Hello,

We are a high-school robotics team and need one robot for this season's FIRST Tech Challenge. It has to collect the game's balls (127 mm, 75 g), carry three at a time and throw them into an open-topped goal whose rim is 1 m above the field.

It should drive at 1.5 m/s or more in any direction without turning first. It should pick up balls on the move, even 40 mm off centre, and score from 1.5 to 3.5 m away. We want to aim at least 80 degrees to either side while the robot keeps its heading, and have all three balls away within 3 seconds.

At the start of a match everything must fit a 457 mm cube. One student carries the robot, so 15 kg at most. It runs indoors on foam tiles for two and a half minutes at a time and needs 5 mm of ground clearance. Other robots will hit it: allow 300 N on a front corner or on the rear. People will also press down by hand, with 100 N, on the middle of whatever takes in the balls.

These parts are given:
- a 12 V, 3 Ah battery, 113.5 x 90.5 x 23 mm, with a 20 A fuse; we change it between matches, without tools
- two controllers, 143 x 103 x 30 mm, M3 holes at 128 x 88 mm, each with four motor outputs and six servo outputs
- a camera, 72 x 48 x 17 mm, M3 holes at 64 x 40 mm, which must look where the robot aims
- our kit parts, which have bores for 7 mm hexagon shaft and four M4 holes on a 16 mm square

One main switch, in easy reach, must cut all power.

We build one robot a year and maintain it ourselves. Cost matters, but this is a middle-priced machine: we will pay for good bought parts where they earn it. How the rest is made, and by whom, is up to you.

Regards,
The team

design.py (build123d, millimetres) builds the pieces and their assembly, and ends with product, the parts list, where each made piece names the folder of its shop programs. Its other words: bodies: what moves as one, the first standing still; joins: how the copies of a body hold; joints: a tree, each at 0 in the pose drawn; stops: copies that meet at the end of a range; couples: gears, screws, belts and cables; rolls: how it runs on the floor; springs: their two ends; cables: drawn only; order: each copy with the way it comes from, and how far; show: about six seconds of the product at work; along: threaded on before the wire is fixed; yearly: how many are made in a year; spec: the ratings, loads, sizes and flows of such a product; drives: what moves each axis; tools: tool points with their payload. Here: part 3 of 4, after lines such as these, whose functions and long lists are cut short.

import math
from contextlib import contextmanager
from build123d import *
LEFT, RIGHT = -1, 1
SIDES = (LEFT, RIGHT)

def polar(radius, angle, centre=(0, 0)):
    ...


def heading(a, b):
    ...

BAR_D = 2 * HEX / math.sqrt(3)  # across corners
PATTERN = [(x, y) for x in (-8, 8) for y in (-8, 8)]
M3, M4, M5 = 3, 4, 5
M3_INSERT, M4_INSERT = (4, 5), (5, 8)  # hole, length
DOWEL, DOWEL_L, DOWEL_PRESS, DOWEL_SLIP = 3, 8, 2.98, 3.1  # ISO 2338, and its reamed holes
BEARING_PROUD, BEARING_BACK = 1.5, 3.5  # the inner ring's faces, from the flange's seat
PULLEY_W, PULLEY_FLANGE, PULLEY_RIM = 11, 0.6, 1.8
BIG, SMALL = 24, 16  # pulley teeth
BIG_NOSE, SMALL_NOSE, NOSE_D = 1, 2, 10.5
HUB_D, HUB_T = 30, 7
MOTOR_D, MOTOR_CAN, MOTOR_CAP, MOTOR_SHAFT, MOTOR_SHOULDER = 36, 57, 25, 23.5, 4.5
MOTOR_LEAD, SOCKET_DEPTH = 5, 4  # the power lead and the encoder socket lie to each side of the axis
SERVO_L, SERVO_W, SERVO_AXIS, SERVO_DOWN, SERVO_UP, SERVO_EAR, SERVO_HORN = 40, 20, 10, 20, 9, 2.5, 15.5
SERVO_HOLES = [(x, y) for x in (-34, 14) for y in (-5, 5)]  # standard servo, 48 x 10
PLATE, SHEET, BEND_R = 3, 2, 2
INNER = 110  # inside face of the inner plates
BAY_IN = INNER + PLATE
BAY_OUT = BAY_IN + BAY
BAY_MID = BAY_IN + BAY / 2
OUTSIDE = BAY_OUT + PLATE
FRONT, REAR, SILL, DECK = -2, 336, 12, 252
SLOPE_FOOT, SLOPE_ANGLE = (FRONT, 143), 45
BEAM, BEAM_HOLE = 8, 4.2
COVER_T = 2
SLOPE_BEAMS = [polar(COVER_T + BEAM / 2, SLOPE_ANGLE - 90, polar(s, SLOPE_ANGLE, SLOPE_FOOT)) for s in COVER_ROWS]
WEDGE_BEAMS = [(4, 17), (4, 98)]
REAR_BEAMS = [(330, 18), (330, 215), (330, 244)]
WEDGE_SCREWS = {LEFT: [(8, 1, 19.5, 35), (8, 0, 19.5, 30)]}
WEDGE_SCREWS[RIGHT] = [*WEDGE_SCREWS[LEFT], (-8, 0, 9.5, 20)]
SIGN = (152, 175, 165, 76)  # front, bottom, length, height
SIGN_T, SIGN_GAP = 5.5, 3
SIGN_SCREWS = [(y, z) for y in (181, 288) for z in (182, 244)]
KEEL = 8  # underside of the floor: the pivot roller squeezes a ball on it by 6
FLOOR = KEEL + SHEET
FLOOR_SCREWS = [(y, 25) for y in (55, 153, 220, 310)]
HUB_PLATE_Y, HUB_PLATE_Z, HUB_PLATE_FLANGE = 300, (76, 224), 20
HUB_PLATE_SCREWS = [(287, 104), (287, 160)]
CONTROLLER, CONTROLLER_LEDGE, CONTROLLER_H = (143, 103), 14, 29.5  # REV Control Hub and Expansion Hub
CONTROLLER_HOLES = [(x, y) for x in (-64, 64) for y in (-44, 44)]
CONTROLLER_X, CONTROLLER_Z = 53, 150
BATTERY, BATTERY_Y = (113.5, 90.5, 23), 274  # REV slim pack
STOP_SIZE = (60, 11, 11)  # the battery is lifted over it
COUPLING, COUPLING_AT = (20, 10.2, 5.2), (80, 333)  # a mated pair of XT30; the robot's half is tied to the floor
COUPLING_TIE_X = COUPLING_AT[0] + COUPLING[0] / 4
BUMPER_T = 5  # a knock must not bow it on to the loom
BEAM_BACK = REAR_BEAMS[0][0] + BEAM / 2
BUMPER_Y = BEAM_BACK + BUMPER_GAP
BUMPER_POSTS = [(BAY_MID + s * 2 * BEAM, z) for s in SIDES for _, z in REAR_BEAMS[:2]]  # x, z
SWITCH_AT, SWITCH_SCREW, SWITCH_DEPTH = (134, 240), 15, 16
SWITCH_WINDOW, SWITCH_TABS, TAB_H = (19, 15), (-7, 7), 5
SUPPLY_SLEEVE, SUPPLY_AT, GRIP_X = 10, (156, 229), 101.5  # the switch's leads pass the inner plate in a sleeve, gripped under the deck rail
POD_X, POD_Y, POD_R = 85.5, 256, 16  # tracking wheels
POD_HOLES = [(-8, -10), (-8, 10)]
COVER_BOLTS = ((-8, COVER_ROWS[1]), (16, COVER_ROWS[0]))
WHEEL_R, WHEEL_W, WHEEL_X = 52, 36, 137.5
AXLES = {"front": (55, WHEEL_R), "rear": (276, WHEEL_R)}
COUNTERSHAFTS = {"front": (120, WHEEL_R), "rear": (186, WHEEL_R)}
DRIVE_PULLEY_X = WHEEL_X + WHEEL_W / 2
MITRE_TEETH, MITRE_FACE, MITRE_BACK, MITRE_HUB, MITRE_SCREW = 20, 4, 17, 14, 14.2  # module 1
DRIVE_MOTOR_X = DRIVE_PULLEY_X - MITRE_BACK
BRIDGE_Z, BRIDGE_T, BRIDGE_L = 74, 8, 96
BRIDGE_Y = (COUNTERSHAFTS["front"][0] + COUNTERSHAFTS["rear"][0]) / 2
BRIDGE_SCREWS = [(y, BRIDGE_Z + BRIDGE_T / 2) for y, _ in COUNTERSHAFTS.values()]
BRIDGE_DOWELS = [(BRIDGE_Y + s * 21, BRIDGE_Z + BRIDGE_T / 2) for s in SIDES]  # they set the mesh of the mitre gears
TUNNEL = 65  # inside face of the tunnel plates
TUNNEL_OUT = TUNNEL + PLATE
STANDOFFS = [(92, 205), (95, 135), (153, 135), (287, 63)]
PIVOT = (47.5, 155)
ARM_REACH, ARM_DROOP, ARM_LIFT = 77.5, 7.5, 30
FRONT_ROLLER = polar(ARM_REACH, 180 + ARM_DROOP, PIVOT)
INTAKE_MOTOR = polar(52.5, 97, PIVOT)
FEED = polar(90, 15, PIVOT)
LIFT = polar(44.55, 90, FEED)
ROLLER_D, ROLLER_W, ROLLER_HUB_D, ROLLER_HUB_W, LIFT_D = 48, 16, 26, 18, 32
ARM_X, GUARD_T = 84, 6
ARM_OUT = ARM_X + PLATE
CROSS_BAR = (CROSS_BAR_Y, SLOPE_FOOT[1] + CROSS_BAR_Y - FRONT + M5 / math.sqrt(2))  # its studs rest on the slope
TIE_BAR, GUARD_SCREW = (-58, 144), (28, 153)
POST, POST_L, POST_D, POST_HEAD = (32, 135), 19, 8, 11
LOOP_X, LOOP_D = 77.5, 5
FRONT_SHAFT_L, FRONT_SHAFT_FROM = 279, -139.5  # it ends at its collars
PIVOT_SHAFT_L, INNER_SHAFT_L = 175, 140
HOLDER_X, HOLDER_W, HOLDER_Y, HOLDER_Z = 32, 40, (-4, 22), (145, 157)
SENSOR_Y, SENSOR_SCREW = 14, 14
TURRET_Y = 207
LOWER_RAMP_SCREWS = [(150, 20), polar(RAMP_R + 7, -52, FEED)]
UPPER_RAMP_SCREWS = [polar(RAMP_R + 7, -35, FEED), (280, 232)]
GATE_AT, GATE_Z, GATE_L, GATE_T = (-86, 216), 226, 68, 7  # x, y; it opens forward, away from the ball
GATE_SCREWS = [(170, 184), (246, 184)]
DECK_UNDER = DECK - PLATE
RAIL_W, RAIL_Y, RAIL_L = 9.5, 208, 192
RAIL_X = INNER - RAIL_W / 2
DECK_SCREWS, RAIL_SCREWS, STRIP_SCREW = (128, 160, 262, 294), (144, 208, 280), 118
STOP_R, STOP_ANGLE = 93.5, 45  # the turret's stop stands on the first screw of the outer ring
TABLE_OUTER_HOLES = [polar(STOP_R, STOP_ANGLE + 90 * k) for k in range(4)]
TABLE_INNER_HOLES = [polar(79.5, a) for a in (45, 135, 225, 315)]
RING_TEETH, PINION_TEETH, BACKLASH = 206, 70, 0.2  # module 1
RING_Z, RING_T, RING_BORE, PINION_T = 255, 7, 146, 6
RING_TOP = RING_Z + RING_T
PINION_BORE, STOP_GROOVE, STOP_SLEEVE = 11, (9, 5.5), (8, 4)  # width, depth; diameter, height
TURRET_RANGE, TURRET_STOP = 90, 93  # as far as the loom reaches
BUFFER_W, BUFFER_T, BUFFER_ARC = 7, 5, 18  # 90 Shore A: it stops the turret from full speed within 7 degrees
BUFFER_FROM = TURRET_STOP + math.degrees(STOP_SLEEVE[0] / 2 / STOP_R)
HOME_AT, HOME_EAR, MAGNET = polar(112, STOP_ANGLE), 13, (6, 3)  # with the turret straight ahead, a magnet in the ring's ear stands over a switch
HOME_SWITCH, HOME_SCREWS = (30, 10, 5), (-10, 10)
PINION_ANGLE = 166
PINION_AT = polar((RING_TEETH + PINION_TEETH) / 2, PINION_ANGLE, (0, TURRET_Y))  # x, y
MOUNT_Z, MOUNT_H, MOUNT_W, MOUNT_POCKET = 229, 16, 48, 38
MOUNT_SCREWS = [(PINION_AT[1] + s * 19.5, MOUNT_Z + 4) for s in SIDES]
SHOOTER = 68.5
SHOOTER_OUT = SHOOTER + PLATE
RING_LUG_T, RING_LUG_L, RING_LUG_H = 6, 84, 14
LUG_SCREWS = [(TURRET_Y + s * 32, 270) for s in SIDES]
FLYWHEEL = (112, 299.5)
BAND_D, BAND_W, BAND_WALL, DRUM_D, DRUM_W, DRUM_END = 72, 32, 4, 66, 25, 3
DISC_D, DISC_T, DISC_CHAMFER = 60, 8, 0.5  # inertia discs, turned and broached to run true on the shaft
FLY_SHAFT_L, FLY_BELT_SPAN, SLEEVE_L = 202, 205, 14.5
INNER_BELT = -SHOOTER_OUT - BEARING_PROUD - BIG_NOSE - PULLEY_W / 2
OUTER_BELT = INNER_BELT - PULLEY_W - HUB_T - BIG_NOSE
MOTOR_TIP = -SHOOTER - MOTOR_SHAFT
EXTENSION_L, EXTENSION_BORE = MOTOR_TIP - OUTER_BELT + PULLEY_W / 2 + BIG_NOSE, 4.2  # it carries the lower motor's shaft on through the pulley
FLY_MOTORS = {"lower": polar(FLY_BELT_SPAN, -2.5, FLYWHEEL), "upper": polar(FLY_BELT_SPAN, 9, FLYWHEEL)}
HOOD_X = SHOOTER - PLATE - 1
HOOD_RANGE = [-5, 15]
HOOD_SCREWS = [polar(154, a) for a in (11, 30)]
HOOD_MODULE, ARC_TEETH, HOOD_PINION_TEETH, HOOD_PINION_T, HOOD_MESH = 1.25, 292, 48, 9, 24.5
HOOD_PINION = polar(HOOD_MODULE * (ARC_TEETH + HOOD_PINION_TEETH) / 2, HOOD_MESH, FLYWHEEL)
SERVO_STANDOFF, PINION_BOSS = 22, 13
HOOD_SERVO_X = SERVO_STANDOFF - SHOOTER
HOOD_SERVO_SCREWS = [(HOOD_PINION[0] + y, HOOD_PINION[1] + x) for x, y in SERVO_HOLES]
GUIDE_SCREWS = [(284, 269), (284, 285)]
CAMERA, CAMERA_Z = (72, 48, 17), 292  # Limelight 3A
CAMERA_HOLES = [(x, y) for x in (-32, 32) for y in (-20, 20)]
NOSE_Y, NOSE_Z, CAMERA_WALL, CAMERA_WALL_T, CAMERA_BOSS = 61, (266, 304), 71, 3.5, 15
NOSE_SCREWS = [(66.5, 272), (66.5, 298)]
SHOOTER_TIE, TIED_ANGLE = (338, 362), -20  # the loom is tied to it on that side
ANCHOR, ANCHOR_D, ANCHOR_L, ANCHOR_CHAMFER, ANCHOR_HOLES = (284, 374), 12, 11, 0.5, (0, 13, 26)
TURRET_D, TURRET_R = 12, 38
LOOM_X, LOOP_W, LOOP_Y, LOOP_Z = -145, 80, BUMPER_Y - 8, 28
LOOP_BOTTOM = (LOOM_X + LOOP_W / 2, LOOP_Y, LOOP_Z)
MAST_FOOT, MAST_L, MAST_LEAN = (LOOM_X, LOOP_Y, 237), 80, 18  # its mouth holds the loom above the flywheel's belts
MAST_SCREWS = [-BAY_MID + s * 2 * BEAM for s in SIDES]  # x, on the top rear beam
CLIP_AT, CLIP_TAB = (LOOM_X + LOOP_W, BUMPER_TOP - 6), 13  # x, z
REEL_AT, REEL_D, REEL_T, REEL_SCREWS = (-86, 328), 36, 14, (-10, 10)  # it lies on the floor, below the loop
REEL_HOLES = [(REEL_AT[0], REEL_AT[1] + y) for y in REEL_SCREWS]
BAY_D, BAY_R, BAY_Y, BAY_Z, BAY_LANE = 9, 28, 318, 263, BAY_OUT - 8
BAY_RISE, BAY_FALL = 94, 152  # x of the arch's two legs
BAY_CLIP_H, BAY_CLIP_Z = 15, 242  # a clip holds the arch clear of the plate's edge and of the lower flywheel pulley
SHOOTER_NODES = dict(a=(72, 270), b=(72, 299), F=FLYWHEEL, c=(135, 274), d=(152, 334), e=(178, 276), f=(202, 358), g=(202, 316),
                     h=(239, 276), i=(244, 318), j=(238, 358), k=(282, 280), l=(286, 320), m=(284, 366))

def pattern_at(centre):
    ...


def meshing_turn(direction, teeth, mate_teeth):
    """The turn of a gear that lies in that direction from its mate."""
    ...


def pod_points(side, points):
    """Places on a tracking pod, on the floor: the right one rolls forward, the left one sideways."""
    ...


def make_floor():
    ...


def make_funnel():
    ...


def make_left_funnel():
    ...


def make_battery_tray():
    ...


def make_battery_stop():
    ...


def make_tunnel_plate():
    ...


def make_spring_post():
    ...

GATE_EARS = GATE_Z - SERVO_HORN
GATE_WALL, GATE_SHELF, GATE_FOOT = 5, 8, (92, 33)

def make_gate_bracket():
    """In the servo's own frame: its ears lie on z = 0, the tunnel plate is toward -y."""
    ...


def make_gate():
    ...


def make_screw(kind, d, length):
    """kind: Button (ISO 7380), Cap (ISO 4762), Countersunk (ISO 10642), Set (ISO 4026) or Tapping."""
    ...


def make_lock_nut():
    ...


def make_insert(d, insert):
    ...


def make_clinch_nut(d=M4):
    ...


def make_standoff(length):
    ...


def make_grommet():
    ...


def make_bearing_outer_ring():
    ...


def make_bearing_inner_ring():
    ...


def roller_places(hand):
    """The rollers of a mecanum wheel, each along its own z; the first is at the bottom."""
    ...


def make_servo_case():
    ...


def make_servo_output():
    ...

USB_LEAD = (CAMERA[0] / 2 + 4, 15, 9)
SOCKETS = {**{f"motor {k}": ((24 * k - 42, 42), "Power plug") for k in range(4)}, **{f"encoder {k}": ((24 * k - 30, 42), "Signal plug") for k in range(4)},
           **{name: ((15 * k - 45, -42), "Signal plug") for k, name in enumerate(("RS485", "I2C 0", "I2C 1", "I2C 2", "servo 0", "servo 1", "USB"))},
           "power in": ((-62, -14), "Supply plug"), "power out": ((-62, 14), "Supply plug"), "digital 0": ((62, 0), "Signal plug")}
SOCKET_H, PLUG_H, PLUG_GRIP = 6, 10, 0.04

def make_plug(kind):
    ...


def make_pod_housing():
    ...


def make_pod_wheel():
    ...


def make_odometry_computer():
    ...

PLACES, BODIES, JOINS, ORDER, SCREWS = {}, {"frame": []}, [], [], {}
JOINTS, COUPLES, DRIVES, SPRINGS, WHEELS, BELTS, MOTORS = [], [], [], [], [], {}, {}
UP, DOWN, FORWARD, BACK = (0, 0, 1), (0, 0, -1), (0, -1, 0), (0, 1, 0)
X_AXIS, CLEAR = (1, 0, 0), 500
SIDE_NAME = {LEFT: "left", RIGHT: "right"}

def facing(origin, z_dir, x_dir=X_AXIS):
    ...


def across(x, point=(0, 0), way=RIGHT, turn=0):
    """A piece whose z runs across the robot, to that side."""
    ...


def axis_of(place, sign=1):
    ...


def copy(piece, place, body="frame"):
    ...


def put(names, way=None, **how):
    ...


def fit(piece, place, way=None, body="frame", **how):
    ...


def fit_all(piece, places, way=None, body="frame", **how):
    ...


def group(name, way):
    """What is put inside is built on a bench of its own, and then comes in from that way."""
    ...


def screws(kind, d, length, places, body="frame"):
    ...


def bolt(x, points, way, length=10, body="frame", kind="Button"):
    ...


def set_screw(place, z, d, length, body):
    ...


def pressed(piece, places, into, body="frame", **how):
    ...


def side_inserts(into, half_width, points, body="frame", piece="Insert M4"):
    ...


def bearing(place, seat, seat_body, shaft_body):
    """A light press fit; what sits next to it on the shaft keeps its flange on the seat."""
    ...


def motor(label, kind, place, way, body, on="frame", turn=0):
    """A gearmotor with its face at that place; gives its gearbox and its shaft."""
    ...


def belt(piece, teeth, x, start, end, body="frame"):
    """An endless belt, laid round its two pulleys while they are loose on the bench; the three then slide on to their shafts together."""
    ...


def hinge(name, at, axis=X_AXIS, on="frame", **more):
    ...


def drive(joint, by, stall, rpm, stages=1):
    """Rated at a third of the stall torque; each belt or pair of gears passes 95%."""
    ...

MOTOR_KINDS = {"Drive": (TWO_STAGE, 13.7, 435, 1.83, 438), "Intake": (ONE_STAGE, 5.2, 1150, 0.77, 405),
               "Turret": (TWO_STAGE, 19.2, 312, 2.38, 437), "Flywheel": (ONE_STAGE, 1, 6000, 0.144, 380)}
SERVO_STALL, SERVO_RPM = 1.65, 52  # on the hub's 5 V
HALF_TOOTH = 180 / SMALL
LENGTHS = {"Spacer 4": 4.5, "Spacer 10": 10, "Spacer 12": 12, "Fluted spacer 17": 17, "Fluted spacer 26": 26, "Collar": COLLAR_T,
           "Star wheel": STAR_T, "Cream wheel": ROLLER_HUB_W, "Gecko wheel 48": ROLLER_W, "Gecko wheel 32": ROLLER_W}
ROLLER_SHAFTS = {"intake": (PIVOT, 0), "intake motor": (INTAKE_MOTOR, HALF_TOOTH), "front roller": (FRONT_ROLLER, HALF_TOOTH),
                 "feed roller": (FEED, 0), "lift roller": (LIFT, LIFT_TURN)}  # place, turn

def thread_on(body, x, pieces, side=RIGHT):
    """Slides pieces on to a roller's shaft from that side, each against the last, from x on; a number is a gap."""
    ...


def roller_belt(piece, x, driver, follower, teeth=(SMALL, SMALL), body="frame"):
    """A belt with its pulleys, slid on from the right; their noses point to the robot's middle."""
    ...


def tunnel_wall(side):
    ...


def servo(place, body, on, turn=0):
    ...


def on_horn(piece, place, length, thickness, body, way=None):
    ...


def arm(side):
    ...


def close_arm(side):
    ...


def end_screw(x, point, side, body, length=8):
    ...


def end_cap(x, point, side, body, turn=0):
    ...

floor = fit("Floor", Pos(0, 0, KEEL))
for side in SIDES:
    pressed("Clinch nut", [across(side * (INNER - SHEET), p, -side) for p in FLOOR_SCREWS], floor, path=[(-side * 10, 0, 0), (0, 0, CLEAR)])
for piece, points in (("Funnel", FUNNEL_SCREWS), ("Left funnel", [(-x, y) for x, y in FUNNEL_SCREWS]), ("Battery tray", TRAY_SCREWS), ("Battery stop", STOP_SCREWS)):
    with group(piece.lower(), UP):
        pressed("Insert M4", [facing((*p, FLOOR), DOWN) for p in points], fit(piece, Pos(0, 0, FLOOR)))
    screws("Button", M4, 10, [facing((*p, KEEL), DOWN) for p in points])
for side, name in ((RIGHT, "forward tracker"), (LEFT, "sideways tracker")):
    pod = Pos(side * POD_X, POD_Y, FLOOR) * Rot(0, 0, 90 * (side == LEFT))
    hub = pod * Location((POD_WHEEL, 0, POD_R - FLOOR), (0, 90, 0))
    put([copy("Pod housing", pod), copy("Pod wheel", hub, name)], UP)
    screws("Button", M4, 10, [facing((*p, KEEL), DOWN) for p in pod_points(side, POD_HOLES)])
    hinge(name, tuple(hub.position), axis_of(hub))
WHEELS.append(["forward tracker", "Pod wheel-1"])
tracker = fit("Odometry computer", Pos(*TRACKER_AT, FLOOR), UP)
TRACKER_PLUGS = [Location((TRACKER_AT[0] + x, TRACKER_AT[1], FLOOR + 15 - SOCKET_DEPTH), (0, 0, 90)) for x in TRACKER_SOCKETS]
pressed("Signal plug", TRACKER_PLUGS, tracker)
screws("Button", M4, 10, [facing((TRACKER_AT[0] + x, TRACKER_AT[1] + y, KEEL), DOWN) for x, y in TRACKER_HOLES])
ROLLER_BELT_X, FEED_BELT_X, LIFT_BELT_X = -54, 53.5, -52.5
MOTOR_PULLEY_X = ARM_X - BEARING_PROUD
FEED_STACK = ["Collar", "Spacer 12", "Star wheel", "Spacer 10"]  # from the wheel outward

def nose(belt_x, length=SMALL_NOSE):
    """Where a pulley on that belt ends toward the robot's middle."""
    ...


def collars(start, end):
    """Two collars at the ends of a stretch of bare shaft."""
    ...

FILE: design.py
# The tunnel is stacked up from its left wall, so that each belt is on its shafts before the right wall closes them in.
with group("tunnel", UP):
    with group("left wall", None):
        tunnel_wall(LEFT)
        gate_servo = facing((*GATE_AT, GATE_EARS), UP, BACK)
        fit("Gate bracket", gate_servo, (LEFT, 0, 0))
        bolt(-TUNNEL, GATE_SCREWS, RIGHT, 14)
        fit_all("Lock nut", [across(-TUNNEL_OUT - GATE_WALL, p, LEFT) for p in GATE_SCREWS], (LEFT, 0, 0))
        fit("Grommet", across(-TUNNEL - PLATE / 2, INTAKE_MOTOR), (LEFT, 0, 0))
        drive("gate", servo(gate_servo, "gate", "frame", -90), SERVO_STALL, SERVO_RPM, 0)
        screws("Tapping", 3.5, 9.5, [gate_servo * Pos(*p, SERVO_EAR) for p in SERVO_HOLES])
        on_horn("Gate", Pos(*GATE_AT, GATE_Z), 10, GATE_T, "gate", (LEFT, 0, 0))
    for piece, points in (("Lower ramp", LOWER_RAMP_SCREWS), ("Upper ramp", UPPER_RAMP_SCREWS)):
        with group(piece.lower(), X_AXIS):
            side_inserts(fit(piece, across(0)), TUNNEL, points)
        bolt(-TUNNEL_OUT, points, LEFT)
    for piece, length, body in (("Pivot shaft", PIVOT_SHAFT_L, "intake"), ("Inner shaft", INNER_SHAFT_L, "feed roller"), ("Inner shaft", INNER_SHAFT_L, "lift roller")):
        fit(piece, across(-length / 2, ROLLER_SHAFTS[body][0], turn=ROLLER_SHAFTS[body][1]), X_AXIS, body)
    thread_on("intake", -TUNNEL_OUT - BEARING_PROUD, [0.5, "Spacer 12"], LEFT)
    with group("left arm", (LEFT, 0, 0)):
        arm(LEFT)
        cross_bar = fit("Cross bar", across(-ARM_X, CROSS_BAR, turn=30), X_AXIS, "arm")
        fit("Tie bar", across(-ARM_OUT, TIE_BAR), X_AXIS, "arm")
        close_arm(LEFT)
        sensor, grub = facing((HOLDER_X, SENSOR_Y, HOLDER_Z[0]), DOWN), facing((HOLDER_X, HOLDER_Y[1], CROSS_BAR[1]), BACK)
        with group("sensor holder", X_AXIS):
            holder = fit("Sensor holder", across(HOLDER_X), body="arm")
            pressed("Insert M3", [grub], holder, "arm")
            pressed("Insert M3", [sensor * Pos(s * SENSOR_SCREW, 0, 0) for s in SIDES], holder, "arm")
        screws("Set", M3, 16, [grub], "arm")
        fit("Front shaft", across(FRONT_SHAFT_FROM, FRONT_ROLLER, turn=HALF_TOOTH), X_AXIS, "front roller")
    for body, x, pieces in (("front roller", ROLLER_BELT_X, ["Spacer 4", "Cream wheel"]), ("intake", ROLLER_BELT_X, ["Spacer 4"]),
                            ("feed roller", LIFT_BELT_X, ["Spacer 4"]), ("lift roller", LIFT_BELT_X, ["Spacer 4"])):
        thread_on(body, x - PULLEY_W / 2 - sum(map(LENGTHS.get, pieces)), pieces)
    roller_belt("Roller belt", ROLLER_BELT_X, "intake", "front roller", body="arm")
    # The lift roller is geared up to the rim speed of the feed roller, so that it throws the last ball up to the flywheel
    roller_belt("Lift belt", LIFT_BELT_X, "feed roller", "lift roller", (BIG, SMALL))
    thread_on("intake", nose(ROLLER_BELT_X), [*collars(nose(ROLLER_BELT_X), -ROLLER_HUB_W / 2), "Cream wheel", *collars(ROLLER_HUB_W / 2, nose(FEED_BELT_X))])
    thread_on("lift roller", nose(LIFT_BELT_X), [*collars(nose(LIFT_BELT_X), -ROLLER_W / 2), "Gecko wheel 32", *collars(ROLLER_W / 2, TUNNEL - BEARING_PROUD)])
    thread_on("feed roller", nose(LIFT_BELT_X, BIG_NOSE), [*FEED_STACK[::-1], "Gecko wheel 48", *FEED_STACK])
    roller_belt("Feed belt", FEED_BELT_X, "intake", "feed roller")
    for body in ("intake", "feed roller"):
        thread_on(body, FEED_BELT_X + PULLEY_W / 2, ["Spacer 4"])
    fit("Colour sensor", sensor, DOWN, "arm")
    screws("Button", M3, 8, [sensor * Pos(s * SENSOR_SCREW, 0, 2) for s in SIDES], "arm")
    thread_on("front roller", nose(ROLLER_BELT_X), ["Fluted spacer 17", "Gecko wheel 48", "Fluted spacer 26", "Gecko wheel 48", "Fluted spacer 26", "Cream wheel", "Spacer 10"])
    with group("right wall", X_AXIS):
        tunnel_wall(RIGHT)
        drive("intake", motor("intake", "Intake", across(TUNNEL, INTAKE_MOTOR), (LEFT, 0, 0), "intake motor", turn=HALF_TOOTH), MOTOR_KINDS["Intake"][3], MOTOR_KINDS["Intake"][2])
        bolt(TUNNEL_OUT, pattern_at(INTAKE_MOTOR), RIGHT)
    bolt(TUNNEL_OUT, LOWER_RAMP_SCREWS + UPPER_RAMP_SCREWS, RIGHT)
    roller_belt("Motor belt", MOTOR_PULLEY_X - PULLEY_W / 2, "intake", "intake motor")
    end_cap(MOTOR_PULLEY_X, INTAKE_MOTOR, RIGHT, "intake motor", HALF_TOOTH)
    for side in SIDES:
        loop = fit("Latex loop", across(side * LOOP_X, POST, RIGHT, heading(POST, CROSS_BAR)), in_place="tied")
        SPRINGS.append({"copy": loop, "from": ["frame", (side * LOOP_X, *POST)], "to": ["arm", (side * LOOP_X, *CROSS_BAR)]})
    with group("right arm", X_AXIS):
        arm(RIGHT)
    close_arm(RIGHT)
    for side in SIDES:
        end_screw(side * PIVOT_SHAFT_L / 2, PIVOT, side, "intake")
        thread_on("front roller", side * (ARM_X + BEARING_BACK), ["Fluted spacer 26", "Cream wheel", "Collar"], side)
hinge("intake", (0, *PIVOT))
hinge("intake motor", (TUNNEL, *INTAKE_MOTOR))
hinge("arm", (0, *PIVOT), (-1, 0, 0), range=[0, ARM_LIFT])
hinge("front roller", (0, *FRONT_ROLLER), on="arm")
hinge("feed roller", (0, *FEED))
hinge("lift roller", (0, *LIFT))
hinge("gate", (*GATE_AT, GATE_Z), DOWN, range=[0, 90])

# ---- Inner plates, with beams and motors
PINION_TURN = meshing_turn(PINION_ANGLE, PINION_TEETH, RING_TEETH)
PINION_Z = RING_TOP - PINION_T
BEAM_PLACES = [(p, SLOPE_ANGLE) for p in SLOPE_BEAMS] + [(p, 0) for p in WEDGE_BEAMS]
cover = facing((BAY_MID, *polar(COVER_T, SLOPE_ANGLE - 90, SLOPE_FOOT)), (0, *polar(1, SLOPE_ANGLE + 90)))
inner_plates, motor_mitres = {}, {}

for side in SIDES:
    out, corners = (side, 0, 0), {end: f"{end} {SIDE_NAME[side]}" for end in AXLES}
    with group(f"{SIDE_NAME[side]} side", out):
        plate = inner_plates[side] = fit("Inner plate", across(min(side * INNER, side * BAY_IN)))
        fit_all("Beam", [across(side * BAY_MID, p, turn=turn) for p, turn in BEAM_PLACES], out)
        bolt(side * INNER, SLOPE_BEAMS + WEDGE_BEAMS, -side)
        fit(f"{SIDE_NAME[side].capitalize()} wedge", Pos(side * BAY_MID, 0, 0), FORWARD)
        for x, beam, seat, length in WEDGE_SCREWS[side]:
            screws("Countersunk", M4, length, [facing((side * (BAY_MID + x), -seat, WEDGE_BEAMS[beam][1]), FORWARD)])
            fit("Lock nut" if beam else "Thin nut", facing((side * (BAY_MID + x), BEAM, WEDGE_BEAMS[beam][1]), BACK), BACK)
        if side == RIGHT:
            JOINS.append([fit("Switch cover", cover, axis_of(cover)), fit("Cover tie", cover, in_place="tied"), "tie"])
            screws("Button", M4, 16, [cover * Pos(*p, COVER_T) for p in COVER_BOLTS])
            fit_all("Lock nut", [cover * Location((*p, -BEAM), (180, 0, 0)) for p in COVER_BOLTS], axis_of(cover, -1))
        for k, (y, z) in enumerate(REAR_BEAMS, 1):
            posts = [side * x for x, height in BUMPER_POSTS if height == z]
            if not posts and side == RIGHT:
                fit("Beam", across(side * BAY_MID, (y, z)), out)
                continue
            with group(f"{SIDE_NAME[side]} rear beam {k}", out):
                fit("Beam", across(side * BAY_MID, (y, z)))
                if posts:
                    fit_all("Standoff 22", [facing((x, BEAM_BACK, z), BACK) for x in posts], BACK)
                else:
                    with group("loom guide", BACK):
                        pressed("Insert M4", [facing((x, BEAM_BACK, z), FORWARD) for x in MAST_SCREWS], fit("Loom guide", Pos(0, 0, 0)))
                screws("Button", M4, 16, [facing((x, BEAM_BACK - BEAM, z), FORWARD) for x in posts or MAST_SCREWS])
        fit_all("Axle", [across(side * BAY_IN, p, side) for p in AXLES.values()], out)
        bolt(side * INNER, [*REAR_BEAMS, *AXLES.values()], -side)
        for end, corner in corners.items():
            bearing(across(side * BAY_IN, COUNTERSHAFTS[end], side), plate, "frame", f"{corner} countershaft")
        with group(f"{SIDE_NAME[side]} motors", out):
            bridge = fit("Motor bridge", Pos(side * BAY_MID, BRIDGE_Y, BRIDGE_Z) * Rot(0, 0, 180 * (side == LEFT)))
            pressed("Dowel", [across(side * (INNER + DOWEL_L), p, -side) for p in BRIDGE_DOWELS], bridge)
            for end, corner in corners.items():
                face = facing((side * DRIVE_MOTOR_X, COUNTERSHAFTS[end][0], BRIDGE_Z + BRIDGE_T), DOWN)
                drive(f"{corner} wheel", motor(corner, "Drive", face, UP, f"{corner} motor", turn=180 / MITRE_TEETH), MOTOR_KINDS["Drive"][3], MOTOR_KINDS["Drive"][2], 2)
                screws("Button", M4, 14, [face * Pos(*p, BRIDGE_T) for p in PATTERN])
                mitre = Pos(side * DRIVE_MOTOR_X, *COUNTERSHAFTS[end]) * Rot(0, 0, 180 * (end == "front") - 180 / MITRE_TEETH)
                fit("Spacer 8", mitre * Pos(0, 0, MITRE_BACK), DOWN, f"{corner} motor")  # it takes the mesh's thrust to the shaft's shoulder
                motor_mitres[corner] = fit("Mitre gear", mitre, DOWN, f"{corner} motor")
                set_screw(mitre, MITRE_SCREW, M3, 4, f"{corner} motor")
        bolt(side * INNER, BRIDGE_SCREWS, -side)
        if side == LEFT:
            with group("turret motor", out):
                fit("Turret motor mount", Pos(-BAY_MID, PINION_AT[1], MOUNT_Z))
                face = Pos(*PINION_AT, MOUNT_Z + MOUNT_H / 2)
                ratio = RING_TEETH / PINION_TEETH
                drive("turret", motor("turret", "Turret", face, DOWN, "turret pinion", turn=PINION_TURN), MOTOR_KINDS["Turret"][3] * ratio, MOTOR_KINDS["Turret"][2] / ratio)
                screws("Button", M4, 14, [face * Pos(*p, MOUNT_H / 2) for p in PATTERN])
                hub = Pos(*PINION_AT, PINION_Z - HUB_T) * Rot(0, 0, PINION_TURN)
                fit("Hub", hub, UP, "turret pinion")
                set_screw(hub, HUB_T / 2, M4, 10, "turret pinion")
            bolt(-INNER, MOUNT_SCREWS, RIGHT)
    bolt(side * BAY_IN, STANDOFFS, side)
    bolt(side * BAY_IN, FLOOR_SCREWS, side, 8)

# ---- Hub plate and deck
HUBS = {side: facing((side * CONTROLLER_X, HUB_PLATE_Y, CONTROLLER_Z), BACK, (0, 0, side)) for side in SIDES}
HUB_NAME = {LEFT: "Control hub", RIGHT: "Expansion hub"}
hub_covers = {}
with group("hubs", UP):
    plate = fit("Hub plate", facing((0, HUB_PLATE_Y, HUB_PLATE_Z[0]), FORWARD))
    for side in SIDES:
        pressed("Clinch nut", [across(side * (INNER - SHEET), p, -side) for p in HUB_PLATE_SCREWS], plate, path=[(-side * 10, 0, 0), (0, -CLEAR, 0)])
    pressed("Clinch nut M3", [HUBS[side] * Location((*p, -SHEET), (180, 0, 0)) for side in SIDES for p in CONTROLLER_HOLES], plate)
    for side in SIDES:
        hub_covers[side] = put([copy(f"{HUB_NAME[side]} {part}", HUBS[side]) for part in ("base", "board", "cover")], BACK)[-1]
        screws("Button", M3, 8, [HUBS[side] * Pos(*p, 4) for p in CONTROLLER_HOLES])
with group("deck", UP):
    deck = Pos(0, TURRET_Y, DECK_UNDER)
    fit("Deck", deck)
    rails = fit_all("Deck rail", [Pos(s * RAIL_X, RAIL_Y, DECK_UNDER - BEAM / 2) for s in SIDES], DOWN)
    screws("Button", M4, 10, [Pos(s * RAIL_X, y, DECK) for s in SIDES for y in DECK_SCREWS])
    JOINS.append([fit("Cord grip", facing((GRIP_X, SUPPLY_AT[0], DECK_UNDER - BEAM), DOWN, BACK), DOWN), rails[-1], "glue"])
    put([copy("Turntable outer ring", deck), copy("Turntable inner ring", deck, "turret")], DOWN)
    screws("Button", M4, 10, [deck * Pos(*p, PLATE) for p in TABLE_OUTER_HOLES[1:]])
    fit("Stop sleeve", deck * Pos(*TABLE_OUTER_HOLES[0], PLATE), UP)
    screws("Cap", M4, 14, [deck * Pos(*TABLE_OUTER_HOLES[0], PLATE + STOP_SLEEVE[1])])  # the turret's hard stop
    home = deck * Location(HOME_AT, STOP_ANGLE + 90)
    fit("Home switch", home, DOWN)
    screws("Button", M3, 8, [home * Pos(x, 0, PLATE) for x in HOME_SCREWS])
    fit("Cross strip", Pos(0, 0, DECK_UNDER - BEAM - PLATE), DOWN)
    screws("Button", M4, 10, [facing((s * RAIL_X, STRIP_SCREW, DECK_UNDER - BEAM - PLATE), DOWN) for s in SIDES])
for side in SIDES:
    JOINS.append([fit("Bay loom clip", across(side * INNER, (BAY_Y, BAY_CLIP_Z), -side), UP), inner_plates[side], "glue"])

# ---- Countershafts, wheels and outer plates
for side in SIDES:
    out, corners = (side, 0, 0), {end: f"{end} {SIDE_NAME[side]}" for end in AXLES}
    bolt(side * BAY_IN, HUB_PLATE_SCREWS, side, 8)
    bolt(side * BAY_IN, [(y, DECK_UNDER - BEAM / 2) for y in RAIL_SCREWS], side)
    for end, corner in corners.items():
        counter, wheel, point, axle = f"{corner} countershaft", f"{corner} wheel", COUNTERSHAFTS[end], AXLES[end]
        fit("Spacer 4", across(side * (WHEEL_X - WHEEL_W / 2 - BEARING_PROUD), axle, -side), out)
        with group(wheel, out):
            hand, centre = (side if end == "front" else -side), across(side * WHEEL_X, axle)  # the top rollers make an X
            frame = copy(f"{SIDE_NAME[hand].capitalize()}-hand wheel frame", centre, wheel)
            rollers = [copy("Wheel roller", centre * p, wheel) for p in roller_places(hand)]
            put([frame, *rollers])
            for s in SIDES:
                bearing(across(side * WHEEL_X + s * WHEEL_W / 2, axle, s), frame, wheel, "frame")
        with group(counter, out):
            fit("Countershaft", across(side * (BAY_IN - BEARING_BACK), point, side), body=counter)
            mitre = across(side * DRIVE_MOTOR_X, point, side)
            gear = fit("Mitre gear", mitre, out, counter)
            set_screw(mitre, MITRE_SCREW, M3, 4, counter)
            fit("Spacer 32", across(side * (BAY_IN + BEARING_PROUD), point, side), (-side, 0, 0), counter)
        with group(f"{corner} belt", out):
            driven, driver = put([copy("Wheel pulley", across(side * DRIVE_PULLEY_X, axle, side), wheel), copy("Drive pulley", across(side * DRIVE_PULLEY_X, point, side), counter)])
            band = belt(f"{end.capitalize()} drive belt", (BIG, BIG), side * (DRIVE_PULLEY_X + PULLEY_W / 2), axle, point)
        bolt(side * (DRIVE_PULLEY_X + PULLEY_W), pattern_at(axle), side, 20, wheel, "Countersunk")
        fit("Spacer 12", across(side * (DRIVE_PULLEY_X + BEARING_PROUD), axle, side), out)
        hinge(wheel, (side * WHEEL_X, *axle))
        hinge(counter, (side * DRIVE_PULLEY_X, *point))
        hinge(f"{corner} motor", (side * DRIVE_MOTOR_X, point[0], BRIDGE_Z), UP)
        COUPLES.append({"follows": counter, "drive": wheel, "between": [driver, driven], "belt": band})
        COUPLES.append({"follows": f"{corner} motor", "drive": counter, "ratio": -side, "between": [motor_mitres[corner], gear]})
        WHEELS.append([wheel, *rollers])
    with group(f"{SIDE_NAME[side]} outer plate", out):
        plate = fit("Outer plate", across(min(side * BAY_OUT, side * OUTSIDE)))
        for end, corner in corners.items():
            bearing(across(side * BAY_OUT, COUNTERSHAFTS[end], -side), plate, "frame", f"{corner} countershaft")
        pressed("Clinch nut", [across(side * BAY_OUT, p, -side) for p in SIGN_SCREWS], plate)
        if side == RIGHT:
            switch, points = across(BAY_OUT, SWITCH_AT, LEFT), [(SWITCH_AT[0] + s * SWITCH_SCREW, SWITCH_AT[1]) for s in SIDES]
            pair = put([copy("Switch housing", switch), copy("Switch rocker", across(BAY_OUT, SWITCH_AT), "main switch")], (LEFT, 0, 0))
            bolt(OUTSIDE, points, RIGHT, 25)
            fit_all("Lock nut", [across(BAY_OUT - SWITCH_DEPTH, p, LEFT) for p in points], (LEFT, 0, 0))
            hinge("main switch", (BAY_OUT, *SWITCH_AT), UP, range=[0, 16], holds_by=pair[::-1])
    bolt(side * OUTSIDE, [*SLOPE_BEAMS, *WEDGE_BEAMS, *REAR_BEAMS, *AXLES.values(), *BRIDGE_SCREWS, *MOUNT_SCREWS * (side == LEFT)], side)
    for end, corner in corners.items():
        end_cap(side * (BAY_OUT + BEARING_BACK), COUNTERSHAFTS[end], side, f"{corner} countershaft")
    fit("Sign plate", across(side * (OUTSIDE + SIGN_GAP + SIGN_T), (SIGN[0] + SIGN[2] / 2, SIGN[1] + SIGN[3] / 2), side), out)
    bolt(side * (OUTSIDE + SIGN_GAP + SIGN_T), SIGN_SCREWS, side, 16, kind="Countersunk")

# ---- Turret
fit("Ring spacer", deck, UP, "turret")
with group("ring gear", UP):
    place = Pos(0, TURRET_Y, RING_Z)
    ring_gear = fit("Ring gear", place, body="turret")
    buffers = [place * Location((0, 0, STOP_GROOVE[1] - BUFFER_T), STOP_ANGLE + s * (BUFFER_FROM + BUFFER_ARC / 2)) for s in SIDES]
    for name in (*fit_all("Turret buffer", buffers, DOWN, "turret"), fit("Home magnet", place * Pos(HOME_AT), DOWN, "turret")):
        JOINS.append([name, ring_gear, "glue"])
screws("Countersunk", M4, 20, [Pos(x, TURRET_Y + y, RING_TOP) for x, y in TABLE_INNER_HOLES], "turret")
place = Pos(*PINION_AT, PINION_Z) * Rot(0, 0, PINION_TURN)
COUPLES.append({"follows": "turret pinion", "drive": "turret", "ratio": -RING_TEETH / PINION_TEETH, "between": [fit("Turret pinion", place, UP, "turret pinion"), ring_gear]})
screws("Countersunk", M4, 12, [place * Pos(*p, PINION_T) for p in PATTERN], "turret pinion")
hinge("turret", (0, TURRET_Y, DECK), UP, range=[-TURRET_RANGE, TURRET_RANGE])
hinge("turret pinion", (*PINION_AT, PINION_Z), UP)


# ---- Shooter
shooter_plates = {}


def shooter_plate(side):
    plate = shooter_plates[side] = fit("Shooter plate", across(min(side * SHOOTER, side * SHOOTER_OUT)), body="turret")
    bearing(across(side * SHOOTER_OUT, FLYWHEEL, side), plate, "turret", "flywheel")
    pressed("Clinch nut", [across(side * SHOOTER, p, -side) for p in LUG_SCREWS], plate, "turret")


def hood_arm(side, way):
    with group(f"{SIDE_NAME[side]} hood arm", way):
        plate = fit(f"{SIDE_NAME[side].capitalize()} hood arm", across(side * HOOD_X, FLYWHEEL), body="hood")
        bearing(across(side * HOOD_X, FLYWHEEL, -side), plate, "hood", "flywheel")


def hood_screws(side):
    screws("Countersunk", M3, 8, [across(side * (HOOD_X + PLATE), (FLYWHEEL[0] + y, FLYWHEEL[1] + z), side) for y, z in HOOD_SCREWS], "hood")


def hub_pulley(place, body):
    """A pulley bolted to a hub; place is the face between them."""
    with group(f"{body} pulley {len(PLACES['Pulley 24'])}", (LEFT, 0, 0)):
        fit("Hub", place * Pos(0, 0, -HUB_T), body=body)
        name = fit("Pulley 24", place, axis_of(place), body)
        screws("Countersunk", M4, 16, [place * Pos(*p, PULLEY_W) for p in PATTERN], body)
    return name


def flywheel_belt(name, x, motor_nose):
    hubs = {f"{name} flywheel motor": across(x - motor_nose * PULLEY_W / 2, FLY_MOTORS[name], motor_nose), "flywheel": across(x - PULLEY_W / 2, FLYWHEEL)}
    with group(f"{name} flywheel belt", (LEFT, 0, 0)):
        pulleys = [hub_pulley(place, body) for body, place in hubs.items()]
        band = belt(f"{name.capitalize()} flywheel belt", (BIG, BIG), x, FLYWHEEL, FLY_MOTORS[name], "turret")
    for body, place in hubs.items():
        set_screw(place, -HUB_T / 2, M4, 10, body)
    COUPLES.append({"follows": f"{name} flywheel motor", "drive": "flywheel", "between": pulleys, "belt": band})


HOOD_PINION_TURN = meshing_turn(HOOD_MESH, HOOD_PINION_TEETH, ARC_TEETH) % (360 / HOOD_PINION_TEETH)
LINK_X = -SHOOTER_OUT - ANCHOR_L
hood_servo = across(HOOD_SERVO_X, HOOD_PINION, turn=90)
camera = facing((0, CAMERA_WALL, CAMERA_Z), FORWARD)
with group("shooter", UP):
    shooter_plate(LEFT)
    fit_all("Standoff 22", [across(-SHOOTER, p) for p in HOOD_SERVO_SCREWS], X_AXIS, "turret")
    rear_tie = fit("Shooter tie", across(-SHOOTER, SHOOTER_TIE, turn=TIED_ANGLE), X_AXIS, "turret")
    bolt(-SHOOTER_OUT, HOOD_SERVO_SCREWS, LEFT, 10, "turret")
    fit_all("Anchor post", [across(-SHOOTER_OUT, p, LEFT) for p in (ANCHOR, SHOOTER_TIE)], (LEFT, 0, 0), "turret")
    fit("Anchor link", across(LINK_X, ANCHOR, LEFT, heading(ANCHOR, SHOOTER_TIE)), (LEFT, 0, 0), "turret")
    loom_post = fit("Anchor post", across(LINK_X - PLATE, SHOOTER_TIE, LEFT), (LEFT, 0, 0), "turret")  # it holds the loom outside the belts
    bolt(LINK_X - PLATE - ANCHOR_L, [SHOOTER_TIE], LEFT, 35, "turret")
    bolt(LINK_X - PLATE, [ANCHOR], LEFT, 25, "turret")
    fit("Lock nut", across(-SHOOTER, ANCHOR), X_AXIS, "turret")
    ratio = ARC_TEETH / HOOD_PINION_TEETH
    drive("hood", servo(hood_servo, "hood pinion", "turret", HOOD_PINION_TURN), SERVO_STALL * ratio, SERVO_RPM / ratio)
    bolt(HOOD_SERVO_X + SERVO_EAR, HOOD_SERVO_SCREWS, RIGHT, 10, "turret")
    hood_pinion = on_horn("Hood pinion", hood_servo * Location((0, 0, SERVO_HORN), (0, 0, HOOD_PINION_TURN)), 25, PINION_BOSS + HOOD_PINION_T, "hood pinion")
    for name, point in FLY_MOTORS.items():  # two motors share the axis, each with its own rating
        drive("flywheel", motor(name, "Flywheel", across(-SHOOTER, point, LEFT), X_AXIS, f"{name} flywheel motor", "turret"), MOTOR_KINDS["Flywheel"][3], MOTOR_KINDS["Flywheel"][2])
        if name == "upper":
            fit_all("Low-head screw", [across(-SHOOTER_OUT, p, LEFT) for p in pattern_at(point)], (LEFT, 0, 0), "turret")
        else:
            bolt(-SHOOTER_OUT, pattern_at(point), LEFT, 10, "turret")
    with group("flywheel and hood", X_AXIS):
        fit("Flywheel shaft", across(SHOOTER_OUT + BEARING_PROUD - FLY_SHAFT_L, FLYWHEEL), body="flywheel")
        core = fit("Flywheel core", across(0, FLYWHEEL), X_AXIS, "flywheel")
        JOINS.append([fit("Flywheel band", across(0, FLYWHEEL), X_AXIS, "flywheel"), core, "glue"])
        for side in SIDES:
            place = across(side * (BAND_W / 2 + DRUM_W), FLYWHEEL, -side, 180 * (side == RIGHT))
            with group(f"{SIDE_NAME[side]} drum", (side, 0, 0)):
                fit("Hub", place * Pos(0, 0, -HUB_T), body="flywheel")
                fit("Flywheel drum", place, axis_of(place), "flywheel")
                fit("Inertia disc", place * Pos(0, 0, DRUM_END), axis_of(place), "flywheel")
                screws("Button", M4, 16, [place * Pos(*p, DRUM_END + DISC_T) for p in PATTERN], "flywheel")
            set_screw(place, -HUB_T / 2, M4, 10, "flywheel")
            fit("Shaft sleeve", across(side * (BAND_W / 2 + DRUM_W + HUB_T), FLYWHEEL, side), (side, 0, 0), "flywheel")
        hood_arm(LEFT, (LEFT, 0, 0))
        with group("hood shell", X_AXIS):
            hood = fit("Hood", across(0, FLYWHEEL), body="hood")
            side_inserts(hood, HOOD_X, [(FLYWHEEL[0] + y, FLYWHEEL[1] + z) for y, z in HOOD_SCREWS], "hood", "Insert M3")
        hood_screws(LEFT)
        hood_arm(RIGHT, X_AXIS)
        hood_screws(RIGHT)
    with group("right shooter plate", X_AXIS):
        shooter_plate(RIGHT)
    bolt(SHOOTER_OUT, [SHOOTER_TIE], RIGHT, 10, "turret")
    end_screw(SHOOTER_OUT + BEARING_PROUD, FLYWHEEL, RIGHT, "flywheel")
    with group("ball guide", DOWN):
        side_inserts(fit("Ball guide", across(0), body="turret"), SHOOTER, GUIDE_SCREWS, "turret")
    with group("camera", FORWARD):
        fit("Camera mount", across(0), body="turret")
        with group("camera and plug", FORWARD):
            body = fit("Camera", camera, body="turret")
            JOINS.append([fit("USB plug", camera, X_AXIS, "turret"), body, "press"])
        screws("Button", M3, 8, [camera * Location((*p, -CAMERA_WALL_T), (180, 0, 0)) for p in CAMERA_HOLES], "turret")
    for side in SIDES:
        bolt(side * SHOOTER_OUT, GUIDE_SCREWS, side, 10, "turret")
        fit_all("Lock nut", [across(side * (SHOOTER - CAMERA_BOSS), p, -side, 30) for p in NOSE_SCREWS], FORWARD, "turret")
        bolt(side * SHOOTER_OUT, NOSE_SCREWS, side, 25, "turret")
    # The flywheel is balanced on its bearings before the belts go on
    # Each motor's pulley is held between the shaft's shoulder and an end screw.
    flywheel_belt("upper", INNER_BELT, RIGHT)
    end_screw(MOTOR_TIP, FLY_MOTORS["upper"], LEFT, "upper flywheel motor")
    fit("Motor sleeve", across(-SHOOTER - MOTOR_SHOULDER, FLY_MOTORS["lower"], LEFT), (LEFT, 0, 0), "lower flywheel motor")
    flywheel_belt("lower", OUTER_BELT, LEFT)
    fit("Shaft extension", across(MOTOR_TIP, FLY_MOTORS["lower"], LEFT), (LEFT, 0, 0), "lower flywheel motor")
    end_screw(MOTOR_TIP - EXTENSION_L, FLY_MOTORS["lower"], LEFT, "lower flywheel motor", 20)
for side in SIDES:
    bolt(side * (SHOOTER_OUT + RING_LUG_T), LUG_SCREWS, side, 12, "turret")
hinge("flywheel", (0, *FLYWHEEL), on="turret")
for name, point in FLY_MOTORS.items():
    hinge(f"{name} flywheel motor", (-SHOOTER, *point), on="turret")
hinge("hood", (0, *FLYWHEEL), on="turret", range=HOOD_RANGE)
hinge("hood pinion", (HOOD_SERVO_X, *HOOD_PINION), on="turret")
COUPLES.append({"follows": "hood pinion", "drive": "hood", "ratio": -ARC_TEETH / HOOD_PINION_TEETH, "between": [hood_pinion, hood]})


# ======== Wiring
POWER_D, SIGNAL_D, SUPPLY_D, USB_D, CORE_D = 2.2, 2.2, 3, 3.2, 1.1
PAIR, SERVO_LEAD, I2C_LEAD = ("red", "black"), ("brown", "red", "yellow"), ("black", "red", "blue", "white")
BEHIND, OVER = 337, 232  # the leads run behind the hubs, and pass over their plate
BLACK, SLEEVE = "black plastic", "black fabric"
SPREAD = Vector(0.4, 0.7, 0.6)  # the way in which the cores of a lead lie side by side
CABLES = []


def cable(d, finish, *corners, shift=0, width=0):
    """Straight runs between corners (x, y, z), bent to over three diameters, or to a fourth number. A body's name holds for the corners after it."""
    body, points = "frame", []
    for corner in corners:
        if isinstance(corner, str):
            body = corner
        else:
            points.append((body, Vector(*corner[:3]), corner[3] if len(corner) > 3 else max(3.2 * d + width / 2, 7)))
    legs = [(b[1] - a[1]).normalized() for a, b in zip(points, points[1:])]
    through = [(*points[0][:2], legs[0])]
    for (body, at, radius), before, after in zip(points[1:], legs, legs[1:]):
        if (lead := radius * math.tan(math.radians(before.get_angle(after)) / 2)) > 0.2:
            through += [(body, at - before * lead, before), (body, at + after * lead, after)]
    through.append((*points[-1][:2], legs[-1]))
    aside = lambda way: (SPREAD - way * way.dot(SPREAD)).normalized() * shift
    CABLES.append({"d": d, "finish": finish, "through": [[body, [round(v, 2) for v in at + aside(way)], [round(v, 3) for v in way]] for body, at, way in through]})


def ribbon(colours, *corners, d=CORE_D):
    width = d * (len(colours) - 1)
    for k, colour in enumerate(colours):
        cable(d, f"{colour} plastic", *corners, shift=k * d - width / 2, width=width)


def leaving(place, start, corner):
    """The first two corners of a lead that leaves that place along its z."""
    return [tuple((place * Pos(0, 0, z)).position) for z in (start, corner)]


def hub_port(side, socket, behind=BEHIND):
    (x, y), plug = SOCKETS[socket]
    place = HUBS[side] * Pos(x, y, CONTROLLER_LEDGE)
    pressed(plug, [place], hub_covers[side])
    return leaving(place, PLUG_H, behind - HUB_PLATE_Y - CONTROLLER_LEDGE)


def beside(loom, shift):
    """The way of one lead inside a loom."""
    return [c if isinstance(c, str) else (*(v + s for v, s in zip(c, shift)), *c[3:]) for c in loom]


def motor_leads(label, side, port, run, shift, out=17):
    """The power lead and the encoder lead of one motor; they lie to each side of the run."""
    def way(socket, sign, start):
        return [*hub_port(side, f"{socket} {port}"), *beside(run, [sign * v for v in shift]), *leaving(MOTORS[label] * Pos(sign * MOTOR_LEAD, 0, 0), start, out)[::-1]]

    ribbon(PAIR, *way("motor", 1, 0), d=POWER_D)
    cable(SIGNAL_D, BLACK, *way("encoder", -1, PLUG_H - SOCKET_DEPTH))


# Drive motors: a loom over each inner plate, under the shooter's sweep, and forward through its bay
for side in SIDES:
    loom = [(side * BAY_RISE, BAY_Y, 226), (side * BAY_RISE, BAY_Y, BAY_Z, BAY_R), (side * BAY_FALL, BAY_Y, BAY_Z, BAY_R), (side * 158, BAY_Y, 206, BAY_R), (side * BAY_LANE, 225, 218)]
    cable(BAY_D, SLEEVE, *loom)
    for end, port, shift in (("front", 0, (2, 0, 1.5)), ("rear", 1, (-2, 1.5, 1.5))):
        approach = [(side * 140, COUNTERSHAFTS[end][0] + 50, 226)] * (end == "front")
        motor_leads(f"{end} {SIDE_NAME[side]}", side, port + 2 * (side == RIGHT), [(side * BAY_RISE, BEHIND, 207), *loom, *approach], shift, 30 if approach else 18)

# Intake, turret motor and colour sensor: the loom across the front
FRONT_D, FRONT_R, FRONT_Y, FRONT_Z = 13, 42, 66, 240
RESTS = STANDOFFS[2][1] + 3 + FRONT_D / 2  # it lies on the standoffs and on the tunnel plates
TO_FRONT = [(88, BEHIND, OVER), (88, 290, OVER), (88, 250, OVER, FRONT_R), (100, 190, RESTS, FRONT_R), (100, FRONT_Y + 2, RESTS, FRONT_R),
            (100, FRONT_Y, 203, FRONT_R), (88, FRONT_Y, FRONT_Z, FRONT_R)]
LEFT_BEND = [(-75, FRONT_Y, FRONT_Z, FRONT_R), (-BAY_LANE, FRONT_Y + 2, 224, FRONT_R), (-BAY_LANE, 135, 228)]
cable(FRONT_D, SLEEVE, *TO_FRONT[1:], *LEFT_BEND)
motor_leads("turret", RIGHT, 0, [*TO_FRONT, *LEFT_BEND, (-BAY_LANE, 212, 225), (-BAY_LANE, 212, 102)], (1.5, 2.5, 2.5), 18)
motor_leads("intake", RIGHT, 1, [*TO_FRONT, LEFT_BEND[0], (-128, FRONT_Y + 2, 229), (-124, INTAKE_MOTOR[0], 208), (-TUNNEL_OUT, *INTAKE_MOTOR)], (-1, 2, -1), 12)
RIBBON_W = len(I2C_LEAD) * CORE_D
ALONG_BAR = polar((BAR_D + RIBBON_W) / 2, 30, CROSS_BAR)
ribbon(I2C_LEAD, *hub_port(RIGHT, "I2C 0"), *TO_FRONT, (-92, FRONT_Y, FRONT_Z - 2), (-101, 44, 190), (-92, 30, 174),
      "arm", (-80, 15, 167), (-69, *ALONG_BAR), (1, *ALONG_BAR), (6, SENSOR_Y + 3, HOLDER_Z[0] - 1.6), (HOLDER_X - SENSOR_SCREW - 3.5, SENSOR_Y + 3, HOLDER_Z[0] - 1.6))

# Flywheel motors, hood servo and camera: the loom that arches up to the turret
POST_ANGLE = -8  # the loom rises past the outer anchor post, and is tied to it
TIED, ON_POST = polar((BAR_D + TURRET_D) / 2, TIED_ANGLE, SHOOTER_TIE), polar((ANCHOR_D + TURRET_D) / 2, 0, SHOOTER_TIE)
LOOP_TOP = CLIP_AT[1] + 20
SERVICE_LOOP = [(CLIP_AT[0], LOOP_Y, LOOP_TOP), (CLIP_AT[0], LOOP_Y, CLIP_AT[1] + 8), (CLIP_AT[0], LOOP_Y, LOOP_Z, TURRET_R), (LOOM_X, LOOP_Y, LOOP_Z, TURRET_R)]
along_mast = lambda z: LOOM_X + (z - MAST_FOOT[2]) * math.tan(math.radians(MAST_LEAN))
MOUTH_Z = MAST_FOOT[2] + MAST_L * math.cos(math.radians(MAST_LEAN))
ARCH = [*SERVICE_LOOP, (*MAST_FOOT, TURRET_R), (along_mast(MOUTH_Z), LOOP_Y, MOUTH_Z, TURRET_R),
        "turret", (along_mast(ON_POST[1]), *ON_POST, TURRET_R), (-50, *ON_POST, TURRET_R), (-20, *TIED, TURRET_R), (15, *TIED)]
cable(TURRET_D, SLEEVE, *ARCH[1:])
REEL_OUTLET = (*polar(REEL_D / 2, heading(REEL_AT, LOOP_BOTTOM), REEL_AT), FLOOR + REEL_T / 2)
cable(1, BLACK, REEL_OUTLET, (*LOOP_BOTTOM[:2], LOOP_Z - TURRET_D / 2 - 5))  # the reel's cord
PAST_LOOP = [(-86, BEHIND - 2, 210), (-86, LOOP_Y, LOOP_TOP)]  # the motors' leads cross to the clip above the loop's travel
for label, port, shift in (("lower", 2, (1.5, 2.5, 1.5)), ("upper", 3, (1.5, -2.5, 1.5))):
    motor_leads(label, LEFT, port, [*PAST_LOOP, *ARCH, (58, *TIED)], shift)
ribbon(SERVO_LEAD, *hub_port(LEFT, "servo 0"), (-25, LOOP_Y, LOOP_TOP), *ARCH, (26, *TIED), (26, 332, 349), (-59, 329, 349), (-59, 329, 365), (-59, HOOD_PINION[0] + SERVO_W / 2, 365))
USB_X, USB_Z = SHOOTER_OUT + 4, SHOOTER_NODES["g"][1]
usb = tuple((camera * Pos(USB_LEAD)).position)
cable(USB_D, BLACK, *hub_port(LEFT, "USB"), (-25, LOOP_Y, LOOP_TOP + 3), *beside(ARCH, (0, 0, 3)), (USB_X, 354, 362), (USB_X, 330, USB_Z), (USB_X, 98, USB_Z), (66, 76, 326),
      (usb[0], usb[1], 326), usb)
TIES = {"Bar tie": (BAR_D, RIBBON_W), "Loom tie": (FRONT_D,), "Turret loom tie": (BAR_D, TURRET_D), "Anchor tie": (ANCHOR_D, TURRET_D), "Loom ring": (TURRET_D + 0.4,)}
CLIPS = {"Lead clip": (USB_D, USB_X - SHOOTER_OUT), "Cord grip": (SUPPLY_SLEEVE, DECK_UNDER - BEAM - SUPPLY_AT[1]), "Bay loom clip": (BAY_D, BAY_CLIP_H)}
JOINS.append([fit("Bar tie", across(-4, CROSS_BAR, turn=30), body="arm", in_place="tied"), cross_bar, "tie"])
fit("Loom tie", across(-6, (FRONT_Y, FRONT_Z), turn=45), in_place="tied")
low, high = (Vector(*corner[:3]) for corner in TO_FRONT[-2:])  # the loom's right bend
fit("Loom tie", facing(low + (high - low) / 5, high - low, BACK) * Rot(0, 0, 90), in_place="tied")
JOINS.append([fit("Turret loom tie", across(8, SHOOTER_TIE, turn=TIED_ANGLE), body="turret", in_place="tied"), rear_tie, "tie"])

JOINS.append([fit("Anchor tie", across(LINK_X - PLATE - 3, SHOOTER_TIE, turn=POST_ANGLE), body="turret", in_place="tied"), loom_post, "tie"])
for y in (SHOOTER_NODES["g"][0], 292):
    JOINS.append([fit("Lead clip", across(SHOOTER_OUT, (y, USB_Z), turn=90), X_AXIS, "turret"), shooter_plates[RIGHT], "glue"])

# Gate servo, turret's home switch, odometry and the link between the hubs
home_lead = leaving(home * Location((HOME_SWITCH[0] / 2, 0, -HOME_SWITCH[2] / 2), (0, 90, 0)), 0, 18)
cable(SIGNAL_D, BLACK, *home_lead, (CONTROLLER_X, BEHIND, OVER + 9), *hub_port(RIGHT, "digital 0")[::-1])
ribbon(SERVO_LEAD, *hub_port(LEFT, "servo 1"), (-30, BEHIND, OVER), (-80, BEHIND - 10, OVER), (-80, 286, OVER), (GATE_AT[0], 286, 195), (GATE_AT[0], GATE_AT[1] + SERVO_AXIS, 195))
POD_TOP = FLOOR + 24
forward, sideways, bus = (leaving(place, PLUG_H, 26) for place in TRACKER_PLUGS)
pod_lead = {side: pod_points(side, [(POD_HOLES[0][0], 0)])[0] for side in SIDES}
cable(SIGNAL_D, BLACK, *forward, (*pod_lead[RIGHT], forward[1][2]), (*pod_lead[RIGHT], POD_TOP))
cable(SIGNAL_D, BLACK, *sideways, (POD_X, 305, sideways[1][2]), (-POD_X, 305, sideways[1][2]), (*pod_lead[LEFT], sideways[1][2]), (*pod_lead[LEFT], POD_TOP))
cable(SIGNAL_D, BLACK, *bus, (bus[1][0], BEHIND, bus[1][2]), (0, BEHIND, 80), *hub_port(LEFT, "I2C 1")[::-1])
cable(SIGNAL_D, BLACK, *hub_port(LEFT, "RS485", BEHIND - 3), *hub_port(RIGHT, "RS485", BEHIND - 3)[::-1])

# Supply: battery, main switch, control hub, expansion hub
live, switched = ([(BAY_OUT - SWITCH_DEPTH - TAB_H - x, SWITCH_AT[0] + y, SWITCH_AT[1]) for x in (0, 16)] for y in SWITCH_TABS)
BATTERY_LEAD = (38, BATTERY_Y + BATTERY[1] / 2, FLOOR + BATTERY[2] / 2)
along_rear = lambda x: (x, COUPLING_AT[1], FLOOR + COUPLING[2] / 2)
coupling = fit("Battery coupling", Pos(along_rear(COUPLING_AT[0])), BACK)
tie = fit("Coupling tie", Pos(COUPLING_TIE_X, COUPLING_AT[1], FLOOR), in_place="tied")
JOINS += [[tie, coupling, "tie"], [tie, floor, "tie"]]
ribbon(PAIR, BATTERY_LEAD, (BATTERY_LEAD[0], COUPLING_AT[1], BATTERY_LEAD[2]), along_rear(64), along_rear(COUPLING_AT[0] - COUPLING[0] / 2), d=SUPPLY_D)
THROUGH_PLATE = [(x, *SUPPLY_AT) for x in (INNER - 20, INNER + 10)]
cable(SUPPLY_SLEEVE, SLEEVE, *THROUGH_PLATE)
ribbon(PAIR, along_rear(COUPLING_AT[0] + COUPLING[0] / 2), along_rear(102), (98, 305, 48), (102, 225, 48), (76, 200, 90), (76, 165, 222), *beside(THROUGH_PLATE, (0, -1.5, 0)), *live[::-1], d=SUPPLY_D)
ribbon(PAIR, *switched, *beside(THROUGH_PLATE[::-1], (0, 1.5, 0)), (76, 172, 228), (76, BEHIND, OVER), (-10, BEHIND, OVER), *hub_port(LEFT, "power in")[::-1], d=SUPPLY_D)
ribbon(PAIR, *hub_port(LEFT, "power out"), (-60, BEHIND, OVER + 9), (25, BEHIND, OVER + 9), *hub_port(RIGHT, "power in")[::-1], d=SUPPLY_D)

# ---- Rear guard: hubs, leads and loom lie inside it
fit("Loom reel", Pos(*REEL_AT, FLOOR) * Rot(0, 0, 90), BACK)
screws("Button", M3, 8, [facing((*p, KEEL), DOWN) for p in REEL_HOLES])
with group("rear guard", BACK):
    outside = lambda x, z: facing((x, BUMPER_Y + BUMPER_T, z), BACK)
    inside = lambda x, z: facing((x, BUMPER_Y, z), FORWARD)
    fit("Rear guard", facing((0, BUMPER_Y + BUMPER_T, 0), FORWARD))
    fit("Loom clip", inside(*CLIP_AT), FORWARD)
    screws("Button", M4, 14, [outside(CLIP_AT[0] + CLIP_TAB, CLIP_AT[1])])
    fit("Lock nut", inside(*CLIP_AT) * Pos(CLIP_TAB, 0, 3), FORWARD)
screws("Button", M4, 12, [outside(s * x, z) for s in SIDES for x, z in BUMPER_POSTS])
fit("Loom ring", across(LOOP_BOTTOM[0], LOOP_BOTTOM[1:], turn=180), in_place="tied")

# ---- Battery
battery = fit("Battery", Pos(0, BATTERY_Y, FLOOR), path=[(0, 0, STOP_SIZE[2] + 0.5), (0, CLEAR, 0)])
strap = fit("Battery strap", Pos(0, BATTERY_Y, FLOOR), in_place="tied")
JOINS += [[strap, battery, "tie"], [strap, floor, "tie"]]


def copies(name, piece):
    return [place * piece for place in PLACES[name]]


if __name__ == "__main__":
    assembly = Compound(children=[
        *copies("Floor", make_floor()),  # Floor
        *copies("Clinch nut", make_clinch_nut()),  # Clinch nut
        *copies("Funnel", make_funnel()),  # Funnel
        *copies("Left funnel", make_left_funnel()),  # Left funnel
        *copies("Insert M4", make_insert(M4, M4_INSERT)),  # Insert M4
        *copies("Button screw M4x10", make_screw("Button", 4, 10)),  # Button screw M4x10
        *copies("Battery tray", make_battery_tray()),  # Battery tray
        *copies("Battery stop", make_battery_stop()),  # Battery stop
        *copies("Pod housing", make_pod_housing()),  # Pod housing
        *copies("Pod wheel", make_pod_wheel()),  # Pod wheel
        *copies("Odometry computer", make_odometry_computer()),  # Odometry computer
        *copies("Signal plug", make_plug("Signal plug")),  # Signal plug
        *copies("Tunnel plate", make_tunnel_plate()),  # Tunnel plate
        *copies("Bearing outer ring", make_bearing_outer_ring()),  # Bearing outer ring
        *copies("Bearing inner ring", make_bearing_inner_ring()),  # Bearing inner ring
        *copies("Standoff 42", make_standoff(INNER - TUNNEL_OUT)),  # Standoff 42
        *copies("Spring post", make_spring_post()),  # Spring post
        *copies("Button screw M4x30", make_screw("Button", 4, 30)),  # Button screw M4x30
        *copies("Lock nut", make_lock_nut()),  # Lock nut
        *copies("Gate bracket", make_gate_bracket()),  # Gate bracket
        *copies("Button screw M4x14", make_screw("Button", 4, 14)),  # Button screw M4x14
        *copies("Grommet", make_grommet()),  # Grommet
        *copies("Servo case", make_servo_case()),  # Servo case
        *copies("Servo output", make_servo_output()),  # Servo output
        *copies("Tapping screw 3.5x9.5", make_screw("Tapping", 3.5, 9.5)),  # Tapping screw 3.5x9.5
        *copies("Gate", make_gate()),  # Gate
